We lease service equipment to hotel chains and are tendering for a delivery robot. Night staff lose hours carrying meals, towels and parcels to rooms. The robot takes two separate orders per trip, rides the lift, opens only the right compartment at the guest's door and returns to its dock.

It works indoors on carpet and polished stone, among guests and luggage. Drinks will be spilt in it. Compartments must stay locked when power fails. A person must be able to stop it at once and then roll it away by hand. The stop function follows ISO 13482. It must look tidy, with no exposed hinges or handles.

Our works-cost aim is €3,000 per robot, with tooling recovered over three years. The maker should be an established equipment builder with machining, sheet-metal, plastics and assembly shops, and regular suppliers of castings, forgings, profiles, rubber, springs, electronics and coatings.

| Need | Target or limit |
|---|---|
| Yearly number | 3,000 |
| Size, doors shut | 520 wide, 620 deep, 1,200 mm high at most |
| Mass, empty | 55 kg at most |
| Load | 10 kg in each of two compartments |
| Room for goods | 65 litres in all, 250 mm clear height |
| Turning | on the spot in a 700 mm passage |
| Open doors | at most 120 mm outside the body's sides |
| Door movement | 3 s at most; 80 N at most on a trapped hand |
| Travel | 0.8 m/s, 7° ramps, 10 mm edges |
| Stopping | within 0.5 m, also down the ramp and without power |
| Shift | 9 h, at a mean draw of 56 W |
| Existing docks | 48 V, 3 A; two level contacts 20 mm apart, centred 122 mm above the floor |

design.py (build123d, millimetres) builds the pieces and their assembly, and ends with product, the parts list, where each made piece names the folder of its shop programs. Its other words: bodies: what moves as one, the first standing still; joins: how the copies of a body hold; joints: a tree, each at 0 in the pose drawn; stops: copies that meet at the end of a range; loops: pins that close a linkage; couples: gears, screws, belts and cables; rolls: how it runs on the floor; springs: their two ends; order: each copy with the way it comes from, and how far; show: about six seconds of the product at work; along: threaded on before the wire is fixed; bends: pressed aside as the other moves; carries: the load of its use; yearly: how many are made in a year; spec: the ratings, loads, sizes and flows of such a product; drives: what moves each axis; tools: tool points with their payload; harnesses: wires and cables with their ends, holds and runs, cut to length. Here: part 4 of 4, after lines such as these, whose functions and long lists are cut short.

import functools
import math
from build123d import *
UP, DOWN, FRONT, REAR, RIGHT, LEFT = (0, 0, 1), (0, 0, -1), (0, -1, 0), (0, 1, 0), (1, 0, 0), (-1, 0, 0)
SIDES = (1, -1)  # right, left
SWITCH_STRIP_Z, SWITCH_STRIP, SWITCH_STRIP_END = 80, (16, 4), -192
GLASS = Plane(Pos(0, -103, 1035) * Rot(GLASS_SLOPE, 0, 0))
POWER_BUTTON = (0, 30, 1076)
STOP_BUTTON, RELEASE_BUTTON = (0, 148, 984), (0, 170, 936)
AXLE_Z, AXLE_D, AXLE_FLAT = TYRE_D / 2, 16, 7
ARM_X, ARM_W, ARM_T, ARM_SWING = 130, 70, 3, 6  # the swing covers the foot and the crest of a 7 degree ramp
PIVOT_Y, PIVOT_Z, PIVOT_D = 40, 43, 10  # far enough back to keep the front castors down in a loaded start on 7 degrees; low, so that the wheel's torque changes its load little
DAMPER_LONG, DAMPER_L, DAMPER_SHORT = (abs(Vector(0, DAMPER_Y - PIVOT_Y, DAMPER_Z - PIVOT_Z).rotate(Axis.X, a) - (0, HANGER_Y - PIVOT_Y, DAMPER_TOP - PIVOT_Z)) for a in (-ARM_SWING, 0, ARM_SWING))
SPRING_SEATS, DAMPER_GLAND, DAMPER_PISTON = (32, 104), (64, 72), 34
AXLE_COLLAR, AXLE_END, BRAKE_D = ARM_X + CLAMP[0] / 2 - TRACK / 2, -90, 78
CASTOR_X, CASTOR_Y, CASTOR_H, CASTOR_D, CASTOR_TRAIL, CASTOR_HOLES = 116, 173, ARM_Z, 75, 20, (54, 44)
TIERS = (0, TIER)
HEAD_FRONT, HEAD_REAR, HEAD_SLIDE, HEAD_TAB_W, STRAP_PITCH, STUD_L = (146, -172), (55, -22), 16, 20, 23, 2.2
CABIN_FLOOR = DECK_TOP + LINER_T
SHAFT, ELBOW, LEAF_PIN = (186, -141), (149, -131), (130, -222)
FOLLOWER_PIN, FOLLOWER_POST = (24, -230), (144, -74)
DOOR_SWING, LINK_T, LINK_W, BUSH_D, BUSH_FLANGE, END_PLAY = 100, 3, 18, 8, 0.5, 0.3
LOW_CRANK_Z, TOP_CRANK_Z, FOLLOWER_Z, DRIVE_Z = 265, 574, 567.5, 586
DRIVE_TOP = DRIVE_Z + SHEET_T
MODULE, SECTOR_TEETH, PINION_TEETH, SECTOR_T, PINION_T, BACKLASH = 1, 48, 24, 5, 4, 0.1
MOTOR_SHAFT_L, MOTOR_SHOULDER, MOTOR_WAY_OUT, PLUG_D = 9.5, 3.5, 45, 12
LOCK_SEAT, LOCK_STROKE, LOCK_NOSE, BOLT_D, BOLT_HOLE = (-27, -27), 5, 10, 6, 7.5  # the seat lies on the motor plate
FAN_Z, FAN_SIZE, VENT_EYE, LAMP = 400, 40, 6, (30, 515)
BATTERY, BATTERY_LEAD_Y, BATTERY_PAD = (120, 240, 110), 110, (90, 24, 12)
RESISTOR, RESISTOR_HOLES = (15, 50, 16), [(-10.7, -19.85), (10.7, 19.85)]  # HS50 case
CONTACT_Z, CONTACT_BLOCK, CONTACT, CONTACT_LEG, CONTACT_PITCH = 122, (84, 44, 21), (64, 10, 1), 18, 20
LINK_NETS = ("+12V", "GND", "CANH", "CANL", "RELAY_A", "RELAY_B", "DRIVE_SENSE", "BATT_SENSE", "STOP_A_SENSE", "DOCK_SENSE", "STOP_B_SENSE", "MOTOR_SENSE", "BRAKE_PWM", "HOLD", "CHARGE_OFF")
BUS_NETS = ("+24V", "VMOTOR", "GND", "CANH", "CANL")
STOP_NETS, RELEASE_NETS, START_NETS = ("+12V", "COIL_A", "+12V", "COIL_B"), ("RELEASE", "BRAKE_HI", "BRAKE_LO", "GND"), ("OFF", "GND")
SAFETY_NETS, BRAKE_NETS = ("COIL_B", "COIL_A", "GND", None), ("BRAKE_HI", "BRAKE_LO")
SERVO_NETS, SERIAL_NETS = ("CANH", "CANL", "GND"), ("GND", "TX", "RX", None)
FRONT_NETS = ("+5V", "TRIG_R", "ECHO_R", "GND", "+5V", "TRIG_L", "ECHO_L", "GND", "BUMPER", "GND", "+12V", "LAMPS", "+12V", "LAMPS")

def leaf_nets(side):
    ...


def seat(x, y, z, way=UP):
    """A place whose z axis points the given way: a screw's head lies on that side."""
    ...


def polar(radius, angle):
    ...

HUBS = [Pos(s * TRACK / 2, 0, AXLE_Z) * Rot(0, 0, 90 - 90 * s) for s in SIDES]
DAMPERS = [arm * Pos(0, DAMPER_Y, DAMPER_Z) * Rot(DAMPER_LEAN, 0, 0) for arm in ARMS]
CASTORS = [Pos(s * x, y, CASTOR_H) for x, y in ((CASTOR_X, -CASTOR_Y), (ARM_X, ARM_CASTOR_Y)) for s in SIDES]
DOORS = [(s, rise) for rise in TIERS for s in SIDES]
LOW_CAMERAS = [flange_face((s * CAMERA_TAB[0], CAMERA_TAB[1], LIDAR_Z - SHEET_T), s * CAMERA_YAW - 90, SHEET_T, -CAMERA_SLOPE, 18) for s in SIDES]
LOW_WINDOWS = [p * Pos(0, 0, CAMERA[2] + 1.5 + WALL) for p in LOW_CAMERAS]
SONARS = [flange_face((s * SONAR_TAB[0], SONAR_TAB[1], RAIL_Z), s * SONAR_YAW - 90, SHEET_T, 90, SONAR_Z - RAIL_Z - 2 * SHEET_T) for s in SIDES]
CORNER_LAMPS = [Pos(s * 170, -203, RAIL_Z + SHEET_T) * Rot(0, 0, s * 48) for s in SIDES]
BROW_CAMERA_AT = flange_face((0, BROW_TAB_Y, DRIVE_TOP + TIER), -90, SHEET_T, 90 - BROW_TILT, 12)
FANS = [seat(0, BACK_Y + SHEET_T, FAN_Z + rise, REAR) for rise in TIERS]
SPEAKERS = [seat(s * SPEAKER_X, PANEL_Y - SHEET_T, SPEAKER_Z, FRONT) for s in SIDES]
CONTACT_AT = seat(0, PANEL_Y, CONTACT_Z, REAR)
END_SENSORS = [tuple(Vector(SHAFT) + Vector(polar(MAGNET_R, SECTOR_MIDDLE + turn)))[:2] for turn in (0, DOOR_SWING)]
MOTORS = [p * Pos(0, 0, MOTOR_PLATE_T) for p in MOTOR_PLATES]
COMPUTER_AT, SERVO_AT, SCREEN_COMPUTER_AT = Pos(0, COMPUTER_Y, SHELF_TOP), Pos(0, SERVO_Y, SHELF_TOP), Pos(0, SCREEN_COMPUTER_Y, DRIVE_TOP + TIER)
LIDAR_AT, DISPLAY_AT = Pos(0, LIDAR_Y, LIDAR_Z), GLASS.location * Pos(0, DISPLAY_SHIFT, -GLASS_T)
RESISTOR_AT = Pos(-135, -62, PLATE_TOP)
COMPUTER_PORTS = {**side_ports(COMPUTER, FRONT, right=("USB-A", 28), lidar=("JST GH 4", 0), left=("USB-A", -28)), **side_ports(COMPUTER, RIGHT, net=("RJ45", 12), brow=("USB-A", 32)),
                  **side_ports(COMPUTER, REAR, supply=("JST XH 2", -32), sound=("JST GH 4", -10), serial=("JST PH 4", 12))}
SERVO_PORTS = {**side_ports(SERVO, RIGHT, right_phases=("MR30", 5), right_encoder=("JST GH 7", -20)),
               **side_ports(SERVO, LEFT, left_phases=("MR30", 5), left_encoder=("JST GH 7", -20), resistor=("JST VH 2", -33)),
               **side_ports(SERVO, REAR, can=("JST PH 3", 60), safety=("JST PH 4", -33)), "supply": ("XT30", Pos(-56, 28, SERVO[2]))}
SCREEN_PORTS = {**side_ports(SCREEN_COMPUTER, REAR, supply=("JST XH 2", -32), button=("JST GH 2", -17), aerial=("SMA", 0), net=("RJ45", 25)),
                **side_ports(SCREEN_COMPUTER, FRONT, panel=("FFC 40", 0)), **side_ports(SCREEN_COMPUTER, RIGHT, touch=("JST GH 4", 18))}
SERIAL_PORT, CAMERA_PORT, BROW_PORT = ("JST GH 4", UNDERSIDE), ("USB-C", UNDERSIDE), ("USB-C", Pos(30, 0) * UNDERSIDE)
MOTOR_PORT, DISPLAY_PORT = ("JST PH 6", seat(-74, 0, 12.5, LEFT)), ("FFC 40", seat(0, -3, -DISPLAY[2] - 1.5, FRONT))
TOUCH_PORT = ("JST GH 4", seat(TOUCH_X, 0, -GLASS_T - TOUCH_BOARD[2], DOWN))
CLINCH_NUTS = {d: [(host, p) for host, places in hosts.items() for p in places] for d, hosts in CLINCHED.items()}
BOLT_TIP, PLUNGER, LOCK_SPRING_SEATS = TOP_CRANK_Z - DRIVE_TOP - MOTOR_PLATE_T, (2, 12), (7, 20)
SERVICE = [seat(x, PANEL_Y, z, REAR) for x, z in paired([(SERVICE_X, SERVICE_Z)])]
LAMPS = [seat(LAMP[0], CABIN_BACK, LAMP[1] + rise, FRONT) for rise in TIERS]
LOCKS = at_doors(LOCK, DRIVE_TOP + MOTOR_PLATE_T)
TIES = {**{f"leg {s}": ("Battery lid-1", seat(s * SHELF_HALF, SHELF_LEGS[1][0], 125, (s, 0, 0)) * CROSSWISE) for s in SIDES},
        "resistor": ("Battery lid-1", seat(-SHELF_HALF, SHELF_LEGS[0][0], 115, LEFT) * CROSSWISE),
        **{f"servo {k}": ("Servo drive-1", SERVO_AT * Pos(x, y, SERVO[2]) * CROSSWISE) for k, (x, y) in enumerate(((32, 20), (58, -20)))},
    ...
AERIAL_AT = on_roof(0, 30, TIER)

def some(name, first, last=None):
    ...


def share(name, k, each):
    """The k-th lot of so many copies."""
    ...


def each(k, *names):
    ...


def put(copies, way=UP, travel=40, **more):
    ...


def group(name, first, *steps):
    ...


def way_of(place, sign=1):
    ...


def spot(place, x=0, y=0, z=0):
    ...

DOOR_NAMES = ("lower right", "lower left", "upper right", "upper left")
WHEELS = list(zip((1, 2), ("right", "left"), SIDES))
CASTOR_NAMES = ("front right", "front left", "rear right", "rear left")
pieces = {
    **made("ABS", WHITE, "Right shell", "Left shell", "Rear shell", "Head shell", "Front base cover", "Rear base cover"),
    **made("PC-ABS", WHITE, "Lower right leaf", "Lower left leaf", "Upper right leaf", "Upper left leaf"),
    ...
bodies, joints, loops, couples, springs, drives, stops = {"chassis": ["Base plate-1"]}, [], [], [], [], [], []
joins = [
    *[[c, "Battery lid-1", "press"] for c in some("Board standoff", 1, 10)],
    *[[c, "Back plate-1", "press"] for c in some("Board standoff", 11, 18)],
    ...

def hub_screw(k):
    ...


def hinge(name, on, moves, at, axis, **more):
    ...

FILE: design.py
for k, side, s in WHEELS:
    arm, wheel, damper, rod, place = f"{side} swing arm", f"{side} wheel", f"{side} damper", f"{side} damper rod", DAMPERS[k - 1]
    bodies[arm] = each(k, "Swing arm", "Axle clamp", "Hub motor stator", "Hub motor winding", "Hub motor brake", "Low damper bolt", "Damper nut") + share("Pivot bush", k, 2) + share("Clamp screw", k, 4) + share("Hub bearing inner", k, 2)
    bodies[arm] += [f"Castor plate-{k + 2}", *share("Castor screw", k + 2, 4), *some("Clinch nut M5", 4 * k - 1, 4 * k + 2)]
    bodies[wheel] = each(k, "Hub motor rotor", "Tyre") + share("Hub bearing outer", k, 2)
    bodies[damper], bodies[rod] = each(k, "Damper body", "Damper spring", "Rebound spring"), each(k, "Damper rod")
    joins += [[c, f"Swing arm-{k}", "press"] for c in share("Pivot bush", k, 2)]  # the bushes come oversize and are drawn as fitted
    hinge(f"{side} suspension", "chassis", arm, (s * ARM_X, PIVOT_Y, PIVOT_Z), (1, 0, 0), range=[-ARM_SWING, ARM_SWING])
    hinge(wheel, arm, wheel, HUBS[k - 1].position, (1, 0, 0))
    hinge(f"{side} damper eye", arm, damper, place.position, (1, 0, 0))
    joints.append({"name": f"{side} damper stroke", "type": "slide", "on": damper, "moves": rod, "at": spot(place, z=60), "axis": way_of(place), "range": [DAMPER_SHORT - DAMPER_L, DAMPER_LONG - DAMPER_L]})
    loops.append({"between": [rod, "chassis"], "at": spot(place, z=DAMPER_L), "axis": [1, 0, 0]})
    springs.append({"copy": f"Damper spring-{k}", "from": [damper, spot(place, z=SPRING_SEATS[0])], "to": [rod, spot(place, z=SPRING_SEATS[1])]})
    springs.append({"copy": f"Rebound spring-{k}", "from": [damper, spot(place, z=DAMPER_GLAND[0])], "to": [rod, spot(place, z=DAMPER_PISTON)]})
    stops += [{"joint": f"{side} suspension", "at": at, "between": each(k, "Damper body", "Damper rod")} for at in (-ARM_SWING, ARM_SWING)]
    drives.append({"joint": wheel, "by": each(k, "Hub motor stator", "Hub motor rotor"), "rated": 6, "peak": 18, "speed": round(math.degrees(800 / AXLE_Z)), "brake": True})

for k, (name, place) in enumerate(zip(CASTOR_NAMES, CASTORS), 1):
    bodies[f"{name} fork"], bodies[f"{name} castor wheel"] = each(k, "Castor fork"), each(k, "Castor wheel")
    hinge(f"{name} castor swivel", "chassis" if k < 3 else f"{WHEELS[k - 3][1]} swing arm", f"{name} fork", spot(place, z=-10), UP)
    hinge(f"{name} castor wheel", f"{name} fork", f"{name} castor wheel", spot(place, 0, CASTOR_TRAIL, CASTOR_D / 2 - CASTOR_H), (1, 0, 0))

for k, (name, (s, rise)) in enumerate(zip(DOOR_NAMES, DOORS), 1):
    crank, panel, follower, pinion, bolt = (f"{name} {n}" for n in ("crank", "leaf", "follower", "pinion", "bolt"))
    bushes, plate, axis = share("Link bush", k, 3), f"Drive plate-{1 + bool(rise)}", (0, 0, s)
    bodies[crank] = each(k, "Door shaft", "Low crank", "Top crank", "Gear sector", "Magnet", "Shaft clip", "Low bush", "Door bearing inner") + each(k + 4, "Door bearing inner") + bushes[:1]
    bodies[panel] = [f"{name.capitalize()} leaf-1"] + each(k, "Leaf carrier", "Inner panel") + share("Leaf screw", k, 4) + share("Shoulder screw", k, 3)[:2] + share("Long shoulder screw", k, 2) + share("Pivot nut", k, 4)
    bodies[follower], bodies[bolt] = each(k, "Follower") + bushes[1:], each(k, "Lock bolt")
    bodies[pinion] = each(k, "Door motor shaft", "Pinion", "Slip hub", "Slip hub spring", "Slip hub nut") + [hub_screw(k)]
    joins += [[bush, f"{link_name}-{k}", "press"] for bush, link_name in zip(bushes, ("Top crank", "Follower", "Follower"))]
    joins += [[*each(k, "Low bush", "Low crank"), "press"], [*each(k, "Low crank", "Door shaft"), "weld"], [*each(k, "Top crank", "Door shaft"), "weld"], [f"Door stop-{k}", plate, "press"]]
    joins += [[*each(k, "Magnet", "Gear sector"), "glue"], [f"Follower post-{k}", plate, "press"], [f"Nip guard-{k}", plate, "press"], [f"Door seal-{k}", f"Front post-{1 + (s < 0)}", "glue"],
              [f"Door bearing outer-{k}", "Middle deck-1" if rise else "Main deck-1", "glue"], [f"Door bearing outer-{k + 4}", plate, "glue"],  # retaining compound
              *[[f"Door bearing inner-{n}", f"Door shaft-{k}", "press"] for n in (k, k + 4)]]  # a push fit against the shaft's shoulder
    joins += [[pin, f"Front post-{1 + (s < 0)}", "press"] for pin in share("Spring pin", k, 2)]
    hinge(f"{name} door", "chassis", crank, (s * SHAFT[0], SHAFT[1], TOP_CRANK_Z + rise), axis, range=[0, DOOR_SWING], after={bolt: LOCK_STROKE})
    stops.append({"joint": f"{name} door", "at": 0, "between": each(k, "Top crank", "Door stop")})
    hinge(panel, crank, panel, (s * LEAF_PIN[0], LEAF_PIN[1], TOP_CRANK_Z + rise), axis)
    hinge(follower, "chassis", follower, (s * FOLLOWER_POST[0], FOLLOWER_POST[1], FOLLOWER_Z + rise), axis)
    hinge(pinion, "chassis", pinion, MOTORS[k - 1].position, axis)
    loops.append({"between": [follower, panel], "at": [s * FOLLOWER_PIN[0], FOLLOWER_PIN[1], FOLLOWER_Z + rise], "axis": list(axis)})
    couples.append({"follows": pinion, "drive": f"{name} door", "ratio": -SECTOR_TEETH / PINION_TEETH, "between": each(k, "Pinion", "Gear sector")})
    drives.append({"joint": f"{name} door", "by": each(k, "Door motor", "Door motor shaft"), "rated": 1.6, "peak": 3, "speed": 45})
    joints.append({"name": bolt, "type": "slide", "on": "chassis", "moves": bolt, "at": spot(LOCKS[k - 1]), "axis": list(UP), "range": [0, LOCK_STROKE]})
    stops += [{"joint": bolt, "at": at, "between": each(k, "Lock bolt", "Lock solenoid")} for at in (0, LOCK_STROKE)]
    springs.append({"copy": f"Lock spring-{k}", "from": ["chassis", spot(LOCKS[k - 1], z=LOCK_SPRING_SEATS[1])], "to": [bolt, spot(LOCKS[k - 1], z=LOCK_SPRING_SEATS[0])]})
    drives.append({"joint": bolt, "by": each(k, "Lock solenoid", "Lock bolt"), "rated": 2.5, "peak": 2.5, "speed": 100})

for k, tier in enumerate(("lower", "upper"), 1):
    bodies[f"{tier} partition"] = each(k, "Partition")
    joints.append({"name": f"{tier} partition", "type": "slide", "on": "chassis", "moves": f"{tier} partition", "at": [0, 0, CABIN_FLOOR + TIERS[k - 1]], "axis": list(FRONT), "range": [0, 420],
                   "comes_out": True, "holds_by": each(k, "Partition pad", "Partition"), "after": {f"{tier} {side} {joint}": at for side in ("right", "left") for joint, at in (("bolt", LOCK_STROKE), ("door", DOOR_SWING))}})
    joins += [[c, f"Liner-{k}", "glue"] for c in each(k, "Partition rail", "Sill")] + [[*each(k, "Partition pad", "Partition rail"), "glue"]] + [[c, f"Keeper-{k}", "press"] for c in share("Guide pin", k, 2)]
    joins += [[c, f"Liner-{k}", "snap"] for c in each(k, "Cabin lamp") + share("Roof plug", k, 4)]
    stops.append({"joint": f"{tier} partition", "at": 0, "between": each(k, "Partition", "Liner")})


def nuts_in(sheet):
    return [put(f"Clinch nut M{d}-{k}", way_of(place), 10) for d, nuts in CLINCH_NUTS.items() for k, (host, place) in enumerate(nuts, 1) if host == sheet]


def mounts_on(*hosts):
    return [put(f"Tie mount-{k}", way_of(place), 20) for k, (host, place) in enumerate(TIES.values(), 1) if host in hosts]


def castor_steps(k):
    return [put(each(k, "Castor plate", "Castor fork", "Castor wheel"), DOWN, 70), put(share("Castor screw", k, 4), DOWN, 100)]


def wheel_steps(k, side, s):
    out, inward = (s, 0, 0), (-s, 0, 0)
    motor = each(k, "Hub motor stator", "Hub motor winding", "Hub motor brake", "Hub motor rotor", "Tyre") + share("Hub bearing inner", k, 2) + share("Hub bearing outer", k, 2)
    return [put(f"{side.capitalize()} stay-1", UP, 120), put(share("Foot screw", k, 2), UP, 200), put(share("Stay screw", k, 2), out, 150),
            group(f"{side} drive", f"Swing arm-{k}", *nuts_in(f"Swing arm-{k}"), put(f"Pivot bush-{2 * k - 1}", LEFT, 20), put(f"Pivot bush-{2 * k}", RIGHT, 20), *castor_steps(k + 2),
                  put(each(k, "Damper body", "Damper rod", "Damper spring", "Rebound spring"), way_of(DAMPERS[k - 1], -1), 170), put(f"Low damper bolt-{k}", out, 90), put(f"Damper nut-{k}", inward),
                  put(f"Pivot block-{k}", DOWN), put(f"Pivot pin-{k}", out, 90), put(f"Pivot clip-{k}", DOWN),
                  put(motor, out, 120), put(f"Axle clamp-{k}", DOWN, 20), put(share("Clamp screw", k, 4), UP, 100)),
            put(f"@{side} drive", UP, 230), put(share("Block screw", k, 4), DOWN, 60)]


def door_steps(k):
    name, bushes, screws, nuts = DOOR_NAMES[k - 1], share("Link bush", k, 3), share("Shoulder screw", k, 3), share("Pivot nut", k, 4)
    return [group(f"{name} weldment", f"Door shaft-{k}", put(f"Low crank-{k}", DOWN), put(f"Top crank-{k}")),
            group(f"{name} shaft", f"@{name} weldment", put(f"Gear sector-{k}"), put(f"Magnet-{k}"), put(f"Shaft clip-{k}", REAR), put(f"Low bush-{k}", UP, 10), put(bushes[0], DOWN, 10)),
            group(f"{name} follower", f"Follower-{k}", put(bushes[1:])),
            group(f"{name} linkage", f"Leaf carrier-{k}", put(f"Inner panel-{k}", REAR, 60), put(f"@{name} shaft", (-0.5 * DOORS[k - 1][0], 1, 0), 150), put(share("Long shoulder screw", k, 2), DOWN), put(screws[0]),
                  put(f"@{name} follower", REAR, 150), put(screws[1], DOWN, 20), put(nuts[0], DOWN, 10), put(nuts[1:], UP, 10),
                  put(f"{name.capitalize()} leaf-1", FRONT, 200), put(share("Leaf screw", k, 4), REAR, 200)),
            put(f"@{name} linkage", UP, 650)]


def drive_steps(k):
    doors, way_out = (2 * k - 1, 2 * k), lambda d: (*polar(1, -90 - MOTOR_WAY_OUT * DOORS[d - 1][0]), 0)
    return [*[group(f"pinion {d}", f"Slip hub-{d}", *map(put, each(d, "Pinion", "Slip hub spring", "Slip hub nut"))) for d in doors],
            *[group(f"door motor {d}", each(d, "Door motor", "Door motor shaft"), put(f"Motor plate-{d}", DOWN), put(share("Motor screw", d, 4), DOWN), put(f"@pinion {d}", DOWN), put(hub_screw(d), DOWN)) for d in doors],
            group(f"door drives {k}", f"Drive plate-{k}", *nuts_in(f"Drive plate-{k}"), put(share("Follower post", k, 2) + share("Door stop", k, 2) + share("Nip guard", k, 2)),
                  *[put(each(d + 4, "Door bearing outer", "Door bearing inner"), DOWN, 150) for d in doors], *[put(f"@door motor {d}", way_out(d), 95) for d in doors],
                  put(share("Motor plate screw", k, 4), DOWN, 200), put(share("End sensor", k, 4)), *[put(each(d, "Lock solenoid", "Lock bolt", "Lock spring"), way_out(d), 50) for d in doors], put(share("Lock nut", k, 2), DOWN, 200), *mounts_on(f"Drive plate-{k}")),
            put(f"@door drives {k}", UP, 450), *[put(share(name, d, 2), (DOORS[d - 1][0], 0, 0)) for name in ("Spring pin", "Drive plate screw") for d in doors],
            put([f"Shoulder screw-{3 * d}" for d in doors], DOWN, 20)]


def cabin_steps(k):
    return [group(f"cabin {k}", f"Liner-{k}", put(f"Partition rail-{k}", FRONT, 400), put(f"Partition pad-{k}", DOWN, 20), put(f"Sill-{k}"), put(share("Roof plug", k, 4), DOWN),
                  put(f"Cabin lamp-{k}", FRONT, 400), put(f"Partition-{k}", FRONT, 420), *mounts_on(f"Liner-{k}")),
            put(f"@cabin {k}", REAR, 520)]


order = [
    {"put": ["Base plate-1"]}, group("front castors", "Castor bridge-1", *castor_steps(1), *castor_steps(2)), put("@front castors", UP, 100), put(some("Bridge screw", 1, 4), UP, 70),
    put(some("Pillar", 1, 2), UP, 230), put(some("Post screw", 1, 4), DOWN, 60),
    *wheel_steps(*WHEELS[0]), *wheel_steps(*WHEELS[1]), put("Braking resistor-1"), put(some("Case screw", 13, 14), UP, 200), *mounts_on("Right stay-1"),
    group("electronics", "Battery lid-1", *nuts_in("Battery lid-1"), put(some("Board standoff", 1, 10), DOWN, 140), put(some("Battery pad", 1, 2), DOWN, 140), put(["Power board-1", "Motion board-1", "Navigation computer-1", "Servo drive-1"]),
          put(some("Board screw", 1, 10) + some("Case screw", 1, 8), UP, 60), *mounts_on("Battery lid-1", "Servo drive-1", "Navigation computer-1")),
    put("@electronics", UP, 200), put(some("Lid screw", 1, 4), UP, 200),
    group("battery", "Battery tray-1", put("Battery-1")), put("@battery", DOWN, 150), put(some("Tray screw", 1, 4), DOWN),
    group("front sensors", "Sensor rail-1", *[step for k, p in enumerate(SONARS, 1) for step in (put(f"Ultrasonic sensor-{k}", way_of(p)), put(share("Sensor screw", k, 2), way_of(p, -1), 80))], put(some("Corner lamp", 1, 2), UP, 90), *mounts_on("Sensor rail-1")),
    put("@front sensors", UP, 150), put(some("Rail screw", 1, 2), UP, 150),
    group("rear panel", "Rear panel-1", *nuts_in("Rear panel-1"), put("Contact block-1", REAR), put(some("Charging contact", 1, 2), REAR), put(some("Panel screw", 3, 4), REAR), put(["Charge socket-1", "Main switch-1"], REAR, 60),
          put(some("Panel nut", 1, 2), FRONT), put(some("Speaker", 1, 2), FRONT), put(some("Speaker screw", 1, 4), FRONT), *mounts_on("Rear panel-1")),
    put("@rear panel", UP, 200), put(some("Panel screw", 1, 2), UP, 20),
    put(some("Pillar", 3, 4), UP, 230), put(some("Post screw", 5, 8), DOWN, 60), put(some("Spacer", 7, 8), FRONT, 20),
    group("skirt", "Skirt-1", put("Switch strip-1", FRONT, 100)), put("@skirt", DOWN, 120), put(some("Cover screw", 19, 26), DOWN),
    group("lidar", "Lidar bracket-1", *nuts_in("Lidar bracket-1"), put("Lidar-1", UP, 60), put(some("Sensor screw", 11, 14), DOWN),
          *[step for k, p in enumerate(LOW_CAMERAS, 1) for step in (put(f"Low camera-{k}", way_of(p)), put(share("Sensor screw", k + 2, 2), way_of(p, -1), 20))]),
    group("main deck", "Main deck-1", put("@lidar", DOWN), put(some("Damper hanger", 1, 2), DOWN), put(some("Hanger screw", 1, 6), DOWN, 90), *[put(each(k, "Door bearing outer", "Door bearing inner")) for k in (1, 2)],
          put(some("Front post", 1, 2)), put(some("Deck screw", 11, 14), DOWN, 100), put("Keeper-1"), put(some("Keeper screw", 1, 2) + some("Guide pin", 1, 2)), *mounts_on("Main deck-1")),
    put("@main deck", UP, 100), put(some("Deck screw", 1, 10)), *[step for k, _, s in WHEELS for step in (put(f"Top damper bolt-{k}", (s, 0, 0), 90), {"put": [f"Damper nut-{k + 2}"], "path": [[-12 * s, 0, 0], [0, -60, 0], [200 * s, 0, 0]]})],
    *door_steps(1), *door_steps(2), *drive_steps(1),
    group("middle deck", "Middle deck-1", *nuts_in("Middle deck-1"), *[put(each(k, "Door bearing outer", "Door bearing inner")) for k in (3, 4)],
          put("Band-1", DOWN), put(some("Band screw", 1, 4), DOWN), put("Keeper-2"), put(some("Keeper screw", 3, 4) + some("Guide pin", 3, 4)), put("Peg grommet-1", RIGHT), put("Peg grommet-2", LEFT)),
    put("@middle deck", UP, 300), put("Middle deck screw-1", (1, 0, 0)), put("Middle deck screw-2", (-1, 0, 0)),
    *door_steps(3), *door_steps(4), *drive_steps(2), *cabin_steps(1), *cabin_steps(2),
    put(some("Grommet", 1, 2)), put(some("Rear post", 1, 2), REAR, 150), put(some("Middle deck screw", 3, 4), REAR),
    group("back plate", "Back plate-1", *nuts_in("Back plate-1"), put(some("Board standoff", 11, 18), FRONT), put(some("Door board", 1, 2) + some("Cabin fan", 1, 2), REAR), put(some("Board screw", 11, 18) + some("Fan screw", 1, 4), REAR), put(some("Fan duct", 1, 2), REAR), *mounts_on("Back plate-1")),
    put("@back plate", REAR, 150), put(some("Back plate screw", 1, 6) + some("Liner screw", 1, 8), REAR), put(some("Foot screw", 5, 8), UP, 600),
    put(["Screen computer-1", "Aerial-1"]), put(some("Case screw", 9, 12)), put(some("Head strap", 1, 2), REAR), put(some("Head screw", 3, 4), REAR, 300), *mounts_on("Screen computer-1"),
    group("brow camera", "Brow bracket-1", put("Brow camera-1", way_of(BROW_CAMERA_AT)), put(some("Sensor screw", 9, 10), way_of(BROW_CAMERA_AT, -1), 60)),
    put("@brow camera"), put(some("Brow screw", 1, 2)),
    put(["Door seal-1", "Door seal-3"], (1, 0, 0)), put(["Door seal-2", "Door seal-4"], (-1, 0, 0)),
    put("Right shell-1", (1, 0, 0), 150), put("Left shell-1", (-1, 0, 0), 150), put(some("Tab screw", 1, 2), UP, 90), put(some("Tab screw", 3, 4), DOWN, 240), put(some("Spacer", 1, 6), REAR, 120),
    group("screen", "Cover glass-1", put("Display-1", way_of(GLASS.location, -1))), group("head bracket", "Head bracket-1", *nuts_in("Head bracket-1")),
    group("head", "Head shell-1", put("Power button-1"), put("Button nut-2", DOWN, 130), put("Brow window-1", DOWN), put(some("Head spacer", 1, 2) + ["@head bracket"], DOWN, 60),
          put(some("Cover screw", 7, 10), UP, 110), put(some("Head stud", 1, 2), DOWN), put("@screen", way_of(GLASS.location), 60)),
    {"put": ["@head"], "path": [[0, -HEAD_SLIDE, 0], [0, 0, 150]]}, put(some("Head screw", 1, 2), REAR, 300),
    group("rear shell", "Rear shell-1", put("Stop button-1", REAR, 60), put("Button nut-1", FRONT, 60), put("Release button-1", REAR, 60), put("Release nut-1", FRONT, 60)), put("@rear shell", REAR, 250), put(some("Cover screw", 1, 6), REAR, 80),
    group("front base cover", "Front base cover-1", *[put(f"Camera window-{k}", way_of(p)) for k, p in enumerate(LOW_WINDOWS, 1)], put(["Right lens-1", "Left lens-1"], DOWN, 60)),
    put("@front base cover", FRONT, 340), put(some("Cover screw", 11, 14), FRONT, 340), put("Wing pad-1", RIGHT), put("Wing pad-2", LEFT), put("Rear base cover-1", REAR, 240), put(some("Cover screw", 15, 18), REAR), put("Bumper-1", FRONT, 150),
]


# ======== Wiring
# Rails. 48 V: battery, 10 A fuse, key switch; 3.2 A at the wheels' rated torque, 9 A for seconds.
#   The dock or the charger feeds 3 A through a diode, the charge switch and a 5 A fuse; the pack gets 2.3 A of it and reports its current and charge over CAN (battery lead), and the motion board ends the charge.
#   24 V 3 A (power board, 3 A fuse): door boards, cabin fans and lamps, screen computer, 0.6 A; each lock 0.33 A while it is drawn back; through relays K3 and K4 in series and an inrush limiter the door motors, 1 A.
#   12 V 2.5 A (power board): navigation computer with lidar, cameras and speakers, 1.9 A on a 2.5 A fuse; motion board, corner lamps and relay coils, 0.25 A on a 1 A fuse.
#   5 V 0.5 A and 3.3 V are made on the motion board and on each door board for their own sensors.
#   The power button or a charger starts both converters; the motion board holds them on, and switches them off when asked or with a tenth of the charge left.
#   From the pack: electronics 45 W, brakes held off 3 W, traction 13 W empty and 18 W loaded: 64 W under way, 45 W standing, 56 W over a shift that is six tenths driving.
# Hub motors with their encoders: servo drive behind the DC relays K1 and K2 in series, by the wheel leads. Above 57 V its chopper burns braking energy in the resistor.
# Wheel brakes: 48 V from the power board on a 1 A fuse, by the wheel leads; 0.38 A to release, then pulsed at 40 %.
# Door motors, encoders, limit switches, locks and bolt switches: door boards, by the door looms. Range sensors, bumper strip, corner lamps: motion board, by the front loom. Touch glass: screen computer, by the touch lead.
# A leaf counts as shut only when its bolt's switch says so. Its motor presses the crank on the door stop while the bolt moves, and stalls before the hub slips, so that the encoder shows an obstacle.
# Stop button, by the tower loom: each of its two contacts feeds one of K1 and K2, one of K3 and K4, one switch in the brakes' return and one STO input of the servo drive (safety lead).
#   The motion board senses both contacts and both switched rails, and tries each relay alone at start-up.
# With the button pressed or the supply lost, springs apply both brakes, 162 N at the tyres: twice the loaded robot's pull on 7 degrees. From 0.8 m/s it stops in 0.2 m on the level and 0.4 m down that slope.
# While the release button below the stop button is held, the pack frees both brakes through a fuse of their own, whatever the key and the stop button say, and the robot rolls by hand.

def on_board(copy, ref, **more):
    return {"board": copy, "ref": f"J{ref}", **more}


def end(copy, by, place, **more):
    return {"on": copy, "by": by, "at": spot(place), "out": way_of(place), "row": list(Plane(place).x_dir), **more}


def plugged(copy, place, port, **more):
    return end(copy, port[0], place * port[1], **more)


def tie(name, bundle):
    place = TIES[name][1]
    return {"tie": f"Tie mount-{list(TIES).index(name) + 1}", "at": spot(place, z=5.2 + bundle / 2), "along": list(Plane(place).x_dir)}


def wires(nets, a, b, size, amps=0.02, first=1, first_there=1):
    """One wire for each net, between pins that follow each other at both ends."""
    signal_colours = ("yellow", "green", "blue", "white", "orange", "violet", "brown", "grey", "pink")
    colour = lambda k, net: "black" if net == "GND" else "red" if net[0] == "+" or len(nets) < 4 and amps > 1 else signal_colours[k % len(signal_colours)]
    return [[net, f"{a}.{first + k}", f"{b}.{first_there + k}", f"{size} {colour(k, net)}", amps] for k, net in enumerate(nets) if net]


def harness(name, after, ends, runs, **more):
    return {"name": name, "after": after, "ends": ends, "runs": runs, **more}


def covered(cover, *via):
    return {"via": list(via), "cover": cover}


POWER, MOTION, NAVIGATOR, SERVO_DRIVE, SCREEN = "Power board-1", "Motion board-1", "Navigation computer-1", "Servo drive-1", "Screen computer-1"
computer_plugs = {name: plugged(NAVIGATOR, COMPUTER_AT, port) for name, port in COMPUTER_PORTS.items()}
servo_plugs = {name: plugged(SERVO_DRIVE, SERVO_AT, port) for name, port in SERVO_PORTS.items()}
screen_plugs = {name: plugged(SCREEN, SCREEN_COMPUTER_AT, port) for name, port in SCREEN_PORTS.items()}


def wheel_lead(k, side, s):
    brake = ["leg", 175, [92, 106, 160], [60, 112, 204], "brake"] if s > 0 else ["leg", 150, [-108, 110, 150], [-122, 124, 194], "brake"]
    return harness(f"{side.capitalize()} wheel lead", "Lid screw-4",
                   {"motor": end(f"Hub motor stator-{k}", "lead", HUBS[k - 1] * seat(AXLE_END, 0, 0, LEFT), pitch=0.5), "brake": on_board(POWER, 10 + k), **{name: servo_plugs[f"{side}_{name}"] for name in ("phases", "encoder")}},
                   [covered("braid", "motor", 145, [s * 76, 18, 82], [s * 84, 60, 76], "leg"), ["leg", 80, [s * 102, 78, 156], "phases"], ["leg", 80, [s * 96, 60, 152], "encoder"], brake],
                   holds={"leg": tie(f"leg {s}", 7)},
                   wires=wires(("U", "V", "W"), "motor", "phases", "AWG18 silicone", 6) + wires(("+5V", "GND", "ENC_A", "ENC_B", "HALL_U", "HALL_V", "HALL_W"), "motor", "encoder", "AWG28 silicone", first=4)
                   + wires(BRAKE_NETS, "motor", "brake", "AWG26 silicone", 0.2, first=11))


def camera_lead(k, side, _):
    return harness(f"{side.capitalize()} camera lead", "Deck screw-10", {"camera": plugged(f"Low camera-{k}", LOW_CAMERAS[k - 1], CAMERA_PORT), "computer": computer_plugs[side]},
                   [["camera", 110, "computer"]], cables=[{"kind": "USB cable", "d": 3.2, "from": "camera", "to": "computer", "amps": 0.3}])

def door_loom(k):
    (s, rise), tier = DOORS[k - 1], (k + 1) // 2
    nets, at = leaf_nets("R" if s > 0 else "L"), lambda x, y, z: [s * x, y, z + rise]
    sensors = {name: end(copy, "lead", Pos(*at(*place, DRIVE_TOP + 6)), pitch=1) for name, copy, place in zip(("shut", "open"), share("End sensor", k, 2), END_SENSORS)}
    return harness(f"{DOOR_NAMES[k - 1].capitalize()} door loom", f"@cabin {tier}",
                   {"board": on_board(f"Door board-{tier}", 3 + (s < 0), after="@back plate", keyed="marked R and L"), "motor": plugged(f"Door motor-{k}", MOTORS[k - 1], MOTOR_PORT), **sensors,
                    "lock": end(f"Lock solenoid-{k}", "lead", LOCKS[k - 1] * seat(-9.5 * s, 0, 12, (-s, 0, 0)), pitch=1)},
                   [covered("braid", "board", 155, at(16, 192, 506), at(10, 160, 522), at(12, 146, 560), "roof"), covered("braid", "roof", 85, "slant"), covered("braid", "slant", 120, at(100, -15, 596), "plate"),
                    ["plate", 110, at(62, -112, 601), "motor"], ["plate", 115, at(155, -110, 604), "shut"], ["plate", 150, at(155, -106, 598), at(176, -119, 601), at(187, -136, 604), "open"],
                    ["plate", 118, at(85, -92, 595), at(55, -120, 595), "corner", 85, at(72, -173, 599), "lock"]],
                   holds={name: tie(f"{name} {k}", d) for name, d in (("roof", 5.5), ("slant", 5.5), ("plate", 5.5), ("corner", 2.5))},
                   wires=wires(nets[:2], "board", "motor", "AWG24", 0.3) + wires(nets[2:6], "board", "motor", "AWG28", first=3, first_there=3)
                   + wires(nets[6:9], "board", "shut", "AWG28", first=7) + wires(nets[9:12], "board", "open", "AWG28", first=10) + wires(nets[12:], "board", "lock", "AWG26", 0.33, 13))


def cabin_leads(k, rise):
    return [harness(f"Fan lead {k}", "@back plate", {"fan": end(f"Cabin fan-{k}", "lead", FANS[k - 1] * seat(20, 8, 5, RIGHT), pitch=1.2), "board": on_board(f"Door board-{k}", 5)},
                    [["fan", 60, [36, 194, FAN_Z + 8 + rise], "board"]], wires=wires(("+24V", "FAN"), "board", "fan", "AWG26", 0.05)),
            harness(f"Lamp lead {k}", "@back plate", {"lamp": end(f"Cabin lamp-{k}", "lead", LAMPS[k - 1] * seat(0, -5, -10, DOWN), pitch=1.2), "board": on_board(f"Door board-{k}", 6)},
                    [["lamp", 95, [44, 196, LAMP[1] - 22 + rise], "board"]], wires=wires(("+24V", "LAMP"), "board", "lamp", "AWG26", 0.05))]


harnesses = [
    harness("Battery lead", "Tray screw-4",
            {"battery": end("Battery-1", "lead", seat(-BATTERY[0] / 2, BATTERY_LEAD_Y, 115, LEFT), pitch=4), "board": on_board(POWER, 1),
             "gauge": end("Battery-1", "lead", seat(-BATTERY[0] / 2, BATTERY_LEAD_Y, 130, LEFT), pitch=1.5), "bus": on_board(POWER, 13)},
            [["battery", 150, [-98, 112, 138], [-104, 110, 196], "board"], covered("twisted", "gauge", 165, [-84, 117, 150], [-112, 136, 202], "bus")],
            wires=wires(("GND", "BATT"), "battery", "board", "AWG14 silicone", 5) + wires(SERVO_NETS, "gauge", "bus", "AWG26")),
    harness("Drive supply", "Lid screw-4", {"board": on_board(POWER, 3), "servo": servo_plugs["supply"]}, [["board", 85, [-70, 113, 215], "servo"]], wires=wires(("GND", "DRIVE_48V"), "board", "servo", "AWG16 silicone", 3.2)),
    harness("Drive bus", "Lid screw-4", {"board": on_board(MOTION, 2), "servo": servo_plugs["can"]}, [covered("twisted", "board", 50, [60, 126, 184], "servo")], wires=wires(SERVO_NETS, "board", "servo", "AWG26")),
    harness("Safety lead", "Lid screw-4", {"board": on_board(POWER, 10, keyed="the lead works either way round"), "servo": servo_plugs["safety"]}, [["board", 50, [-33, 122, 184], "servo"]], wires=wires(SAFETY_NETS, "board", "servo", "AWG24")),
    harness("Resistor lead", "Lid screw-4", {"resistor": end("Braking resistor-1", "lead", RESISTOR_AT * Pos(0, 20, RESISTOR[2]), pitch=4), "servo": servo_plugs["resistor"]},
            [covered("twisted", "resistor", 95, [-110, -37, 84], "leg", 110, [-96, 8, 160], "servo")], holds={"leg": tie("resistor", 4)},
            wires=wires(("BUS+", "CHOPPER"), "servo", "resistor", "AWG20 silicone", 1)),
    harness("Board link", "Lid screw-4", {"power": on_board(POWER, 9), "motion": on_board(MOTION, 1)}, [["power", 55, [38, 171, 190], "motion"]], wires=wires(LINK_NETS, "power", "motion", "AWG24", 0.2)),
    *[lead(*wheel) for lead in (wheel_lead, camera_lead) for wheel in WHEELS],
    harness("Front loom", "Rail screw-2",
            {"board": on_board(MOTION, 4), "strip": end("Switch strip-1", "JST GH 2", seat(0, -259, SWITCH_STRIP_Z, REAR), after="@skirt"),
             **{f"sonar{k}": plugged(f"Ultrasonic sensor-{k}", p, SERIAL_PORT) for k, p in enumerate(SONARS, 1)},
             **{f"lamp{k}": end(f"Corner lamp-{k}", "lead", p * seat(0, 4, 16, REAR), pitch=1.2) for k, p in enumerate(CORNER_LAMPS, 1)}},
            [covered("braid", "board", 130, [85, 112, 198], "servo", 130, "top", 125, [60, -118, 158], "stay", 100, [84, -200, 116], "rail1", 103, "rail2"), ["rail1", 92, [12, -230, 108], [0, -241, 88], "strip"],
             *[run for k, _, s in WHEELS for run in ([f"rail{k}", 98, [s * 92, -216, 130], f"sonar{k}"], [f"rail{k}", 140, [s * 100, -214, 110], [s * 145, -190, 115], f"lamp{k}"])]],
            holds={"servo": tie("servo 1", 5), "top": tie("computer", 5), "stay": tie("stay", 5), "rail1": tie("rail 1", 5), "rail2": tie("rail -1", 4)},
            wires=[w for name, a, b in (("sonar1", 0, 4), ("sonar2", 4, 8), ("strip", 8, 10), ("lamp1", 10, 12), ("lamp2", 12, 14)) for w in wires(FRONT_NETS[a:b], "board", name, "AWG26", 0.05, a + 1)]),
    harness("Switch lead", "Panel screw-2", {"switch": end("Main switch-1", "spade 4.8", SERVICE[1] * seat(0, 0, -20, DOWN), pitch=8), "board": on_board(POWER, 2)},
            [["switch", 140, [-40, 175, 220], [-90, 162, 208], "board"]], wires=wires(("FUSED", "+48V"), "board", "switch", "AWG16 silicone", 5)),
    harness("Charger lead", "Panel screw-2", {"socket": end("Charge socket-1", "solder", SERVICE[0] * seat(0, 0, -14, DOWN), pitch=6), "board": on_board(POWER, 5, keyed="labelled DOCK and CHARGER; swapped, both still charge")},
            [["socket", 170, [0, 198, 208], [-80, 184, 202], "board"]], wires=wires(("CHARGER", None, "GND"), "board", "socket", "AWG20", 3)),
    harness("Dock lead", "Panel screw-2",
            {"board": on_board(POWER, 4, keyed="labelled DOCK and CHARGER; swapped, both still charge"),
             **{f"contact{k}": end(f"Charging contact-{k}", "solder", CONTACT_AT * seat((CONTACT[2] - CONTACT[0]) / 2, -s * CONTACT_PITCH / 2, CONTACT_BLOCK[2] - CONTACT_LEG, DOWN)) for k, s in enumerate(SIDES, 1)}},
            [["board", 135, [-132, 212, 196], [-130, 230, 155], "panel"], ["panel", 80, [-48, 228, 134], "contact1"], ["panel", 85, [-48, 228, 116], "contact2"]], holds={"panel": tie("dock", 3)},
            wires=[["DOCK", "board.1", "contact1.1", "AWG20 red", 3], ["GND", "board.3", "contact2.1", "AWG20 black", 3]]),
    harness("Computer loom", "Panel screw-2",
            {"power": on_board(POWER, 8), "motion": on_board(MOTION, 3), **{name: computer_plugs[name] for name in ("supply", "serial", "sound")},
             **{f"speaker{k}": end(f"Speaker-{k}", "solder", SPEAKERS[k - 1] * Pos(-20 * s, 21 * s, 2), pitch=5) for k, s in enumerate(SIDES, 1)}},
            [["power", 75, [14, 118, 192], "servo"], ["motion", 85, [62, 118, 196], "servo"], covered("twisted", "servo", 185, [14, 170, 198], [10, 225, 188], "panel"),
             ["panel", 60, [66, 228, 205], "speaker1"], ["panel", 125, [-50, 228, 180], "speaker2"],
             ["servo", 125, [-15, 28, 190], "supply"], ["servo", 110, [0, 24, 190], "sound"], ["servo", 100, [18, 22, 188], "serial"]],
            holds={"servo": tie("servo 0", 4.5), "panel": tie("sound", 2.5)},
            wires=wires(("+12V_PC", "GND"), "power", "supply", "AWG22", 1.9) + wires(SERIAL_NETS, "motion", "serial", "AWG26")
            + wires(("RIGHT+", "RIGHT-"), "sound", "speaker1", "AWG26", 0.4) + wires(("LEFT+", "LEFT-"), "sound", "speaker2", "AWG26", 0.4, 3)),
    harness("Lidar lead", "Deck screw-10", {"lidar": plugged("Lidar-1", LIDAR_AT, SERIAL_PORT, keyed="the lead works either way round"), "computer": computer_plugs["lidar"]},
            [covered("sleeve", "lidar", 125, [0, -180, 174], "computer")], wires=wires(("+5V", "GND", "TX>RX", "RX>TX"), "computer", "lidar", "AWG26", 0.4)),
    *[door_loom(k) for k in (1, 2, 3, 4)], *[lead for k, rise in enumerate(TIERS, 1) for lead in cabin_leads(k, rise)],
    harness("Tower loom", "Brow screw-2",
            {"bus": on_board(POWER, 7), "loop": on_board(POWER, 6), "screen": screen_plugs["supply"],
             "stop": end("Stop button-1", "ferrule", seat(*STOP_BUTTON, FRONT) * Pos(0, 0, 32), pitch=4.5),
             "release": end("Release button-1", "JST PH 4", seat(*RELEASE_BUTTON, FRONT) * Pos(0, 0, 22)), "start": end("Power button-1", "solder", seat(*POWER_BUTTON, DOWN) * Pos(0, -5, 22), pitch=6),
             **{f"{name}{k}": on_board(f"Door board-{k}", ref, keyed="in and out are alike") for k in (1, 2) for name, ref in (("in", 1), ("out", 2))}},
            [covered("braid", "bus", 150, [-85, 198, 258], "t0"), covered("braid", "loop", 155, [-93, 196, 258], "t0"),
             covered("braid", "t0", 127, "t1", 127, "t2", 127, "t3", 127, "t4", 190, [-84, 178, 850], [-64, 154, 890], [-60, 140, 920], "roof"),
             ["t1", 90, [-70, 200, 462], "in1"], ["out1", 150, [-55, 208, 475], "t2"], ["t4", 95, [-70, 200, 828], "in2"], covered("twisted", "out2", 210, [-46, 196, 845], [-50, 156, 885], [-54, 140, 920], "roof"),
             covered("twisted", "roof", 170, [-36, -5, 954], "screen"), covered("braid", "roof", 185, [-40, 35, 955], [-8, 62, 984], "stop"),
             ["roof", 150, [-42, 48, 938], [-6, 70, 938], "release"], covered("twisted", "roof", 200, [-48, 44, 960], [-10, 38, 1015], "start")],
            holds={**{f"t{k}": tie(f"riser -1 {k}", 7) for k in range(5)}, "roof": tie("head -1", 6)},
            wires=[*wires(BUS_NETS[:3], "bus", "in1", "AWG22", 1.6), *wires(BUS_NETS[:3], "out1", "in2", "AWG22", 1.1),
                   *wires(STOP_NETS, "loop", "stop", "AWG24", 0.07), *wires(RELEASE_NETS, "loop", "release", "AWG26", 0.4, 5), *wires(START_NETS, "loop", "start", "AWG26", first=9),
                   ["+24V", "out2.1", "screen.1", "AWG22 red", 0.45], ["GND", "out2.3", "screen.2", "AWG22 black", 0.45]],
            cables=[{"kind": "2x0.14 twisted pair", "d": 2.2, "from": a, "to": b, "cores": [["CANH", "4", "4", "yellow", 0.02], ["CANL", "5", "5", "green", 0.02]]} for a, b in (("bus", "in1"), ("out1", "in2"))]),
    harness("Data loom", "Brow screw-2", {"net": computer_plugs["net"], "usb": computer_plugs["brow"], "screen": screen_plugs["net"], "camera": plugged("Brow camera-1", BROW_CAMERA_AT, BROW_PORT)},
            [["net", 220, [116, -10, 195], [94, 70, 240], "deck"], ["usb", 190, [106, 8, 195], [88, 70, 238], "deck"],
             ["deck", 140, [88, 178, 240], [88, 198, 266], "t0", 127, "t1", 127, "t2", 127, "t3", 127, "t4", 190, [84, 178, 850], [62, 155, 890], [58, 138, 920], "roof"],
             ["roof", 155, [28, 0, 955], "screen"], ["roof", 200, [38, 0, 964], "brow", 125, "camera"]],
            holds={"deck": tie("deck", 7), **{f"t{k}": tie(f"riser 1 {k}", 7) for k in range(5)}, "roof": tie("head 1", 7), "brow": tie("brow", 4)},
            cables=[{"kind": "Cat6 slim patch cable", "d": 3.8, "from": "net", "to": "screen", "amps": 0.02}, {"kind": "USB cable", "d": 3.8, "from": "usb", "to": "camera", "amps": 0.4}]),
    harness("Aerial lead", "Brow screw-2", {"aerial": end("Aerial-1", "lead", AERIAL_AT * seat(0, -9, 2.5, FRONT)), "screen": screen_plugs["aerial"]},
            [["aerial", 100, [0, 4, 938], [0, -18, 955], "screen"]], cables=[{"kind": "coax", "d": 1.13, "from": "aerial", "to": "screen", "amps": 0.02}]),
    harness("Button lead", "Brow screw-2", {"button": end("Power button-1", "solder", seat(*POWER_BUTTON, DOWN) * Pos(0, 5, 22), pitch=6), "screen": screen_plugs["button"]},
            [covered("twisted", "button", 200, [-8, 8, 978], "screen")], wires=wires(("WAKE", "GND"), "screen", "button", "AWG26")),
    harness("Touch lead", "Brow screw-2", {"screen": screen_plugs["touch"], "glass": plugged("Cover glass-1", GLASS.location, TOUCH_PORT, keyed="the lead works either way round")},
            [covered("twisted", "screen", 190, [85, -70, 975], [130, -75, 985], "glass")], wires=wires(("+5V", "D-", "D+", "GND"), "screen", "glass", "AWG28", 0.05)),
    harness("Display cable", "Brow screw-2", {"screen": screen_plugs["panel"], "display": plugged("Display-1", DISPLAY_AT, DISPLAY_PORT)},
            [["screen", 160, [0, -180, 977], "display"]], cables=[{"kind": "FFC 40-way 0.5 pitch", "from": "screen", "to": "display", "amps": 0.4}]),
]


def doors_at(angle, *names):
    return {f"{n} door": angle for n in names or DOOR_NAMES}


def bolts_at(stroke):
    return {f"{n} bolt": stroke for n in DOOR_NAMES}


product = {
    "name": "Hotel delivery robot",
    "yearly": 3000,
    "pieces": pieces, "bodies": bodies, "joins": joins, "joints": joints, "stops": stops, "loops": loops, "couples": couples, "springs": springs, "drives": drives,
    "rolls": {"along": list(FRONT), "wheels": [[f"{side} wheel", f"Tyre-{k}"] for k, side, _ in WHEELS] + [[f"{name} castor wheel", f"Castor wheel-{k}"] for k, name in enumerate(CASTOR_NAMES, 1)]},
    "tools": [{"on": f"Liner-{k}", "at": [0, -40, CABIN_FLOOR + rise], "payload_kg": 10} for k, rise in enumerate(TIERS, 1)],
    "carries": [{"on": [f"Liner-{k}"], "newtons": 100} for k in (1, 2)],
    "bends": [each(k, "Door seal", "Inner panel") for k in (1, 2, 3, 4)] + [each(k, soft, "Partition") for k in (1, 2) for soft in ("Partition pad", "Sill")],
    "order": order,
    "harnesses": harnesses,
    "show": [{"move": {"roll": 400}, "seconds": 1.5}, {"move": bolts_at(LOCK_STROKE), "seconds": 0.2}, {"move": doors_at(DOOR_SWING), "seconds": 2.3},
             {"move": doors_at(0), "seconds": 2.3}, {"move": bolts_at(0), "seconds": 0.2}, {"move": {"roll": 0}, "seconds": 1.5}],
    "spec": {"size": [459, 549, 1081], "grams": 48000, "volts": 48, "watts": 56, "run_hours": 9},
}
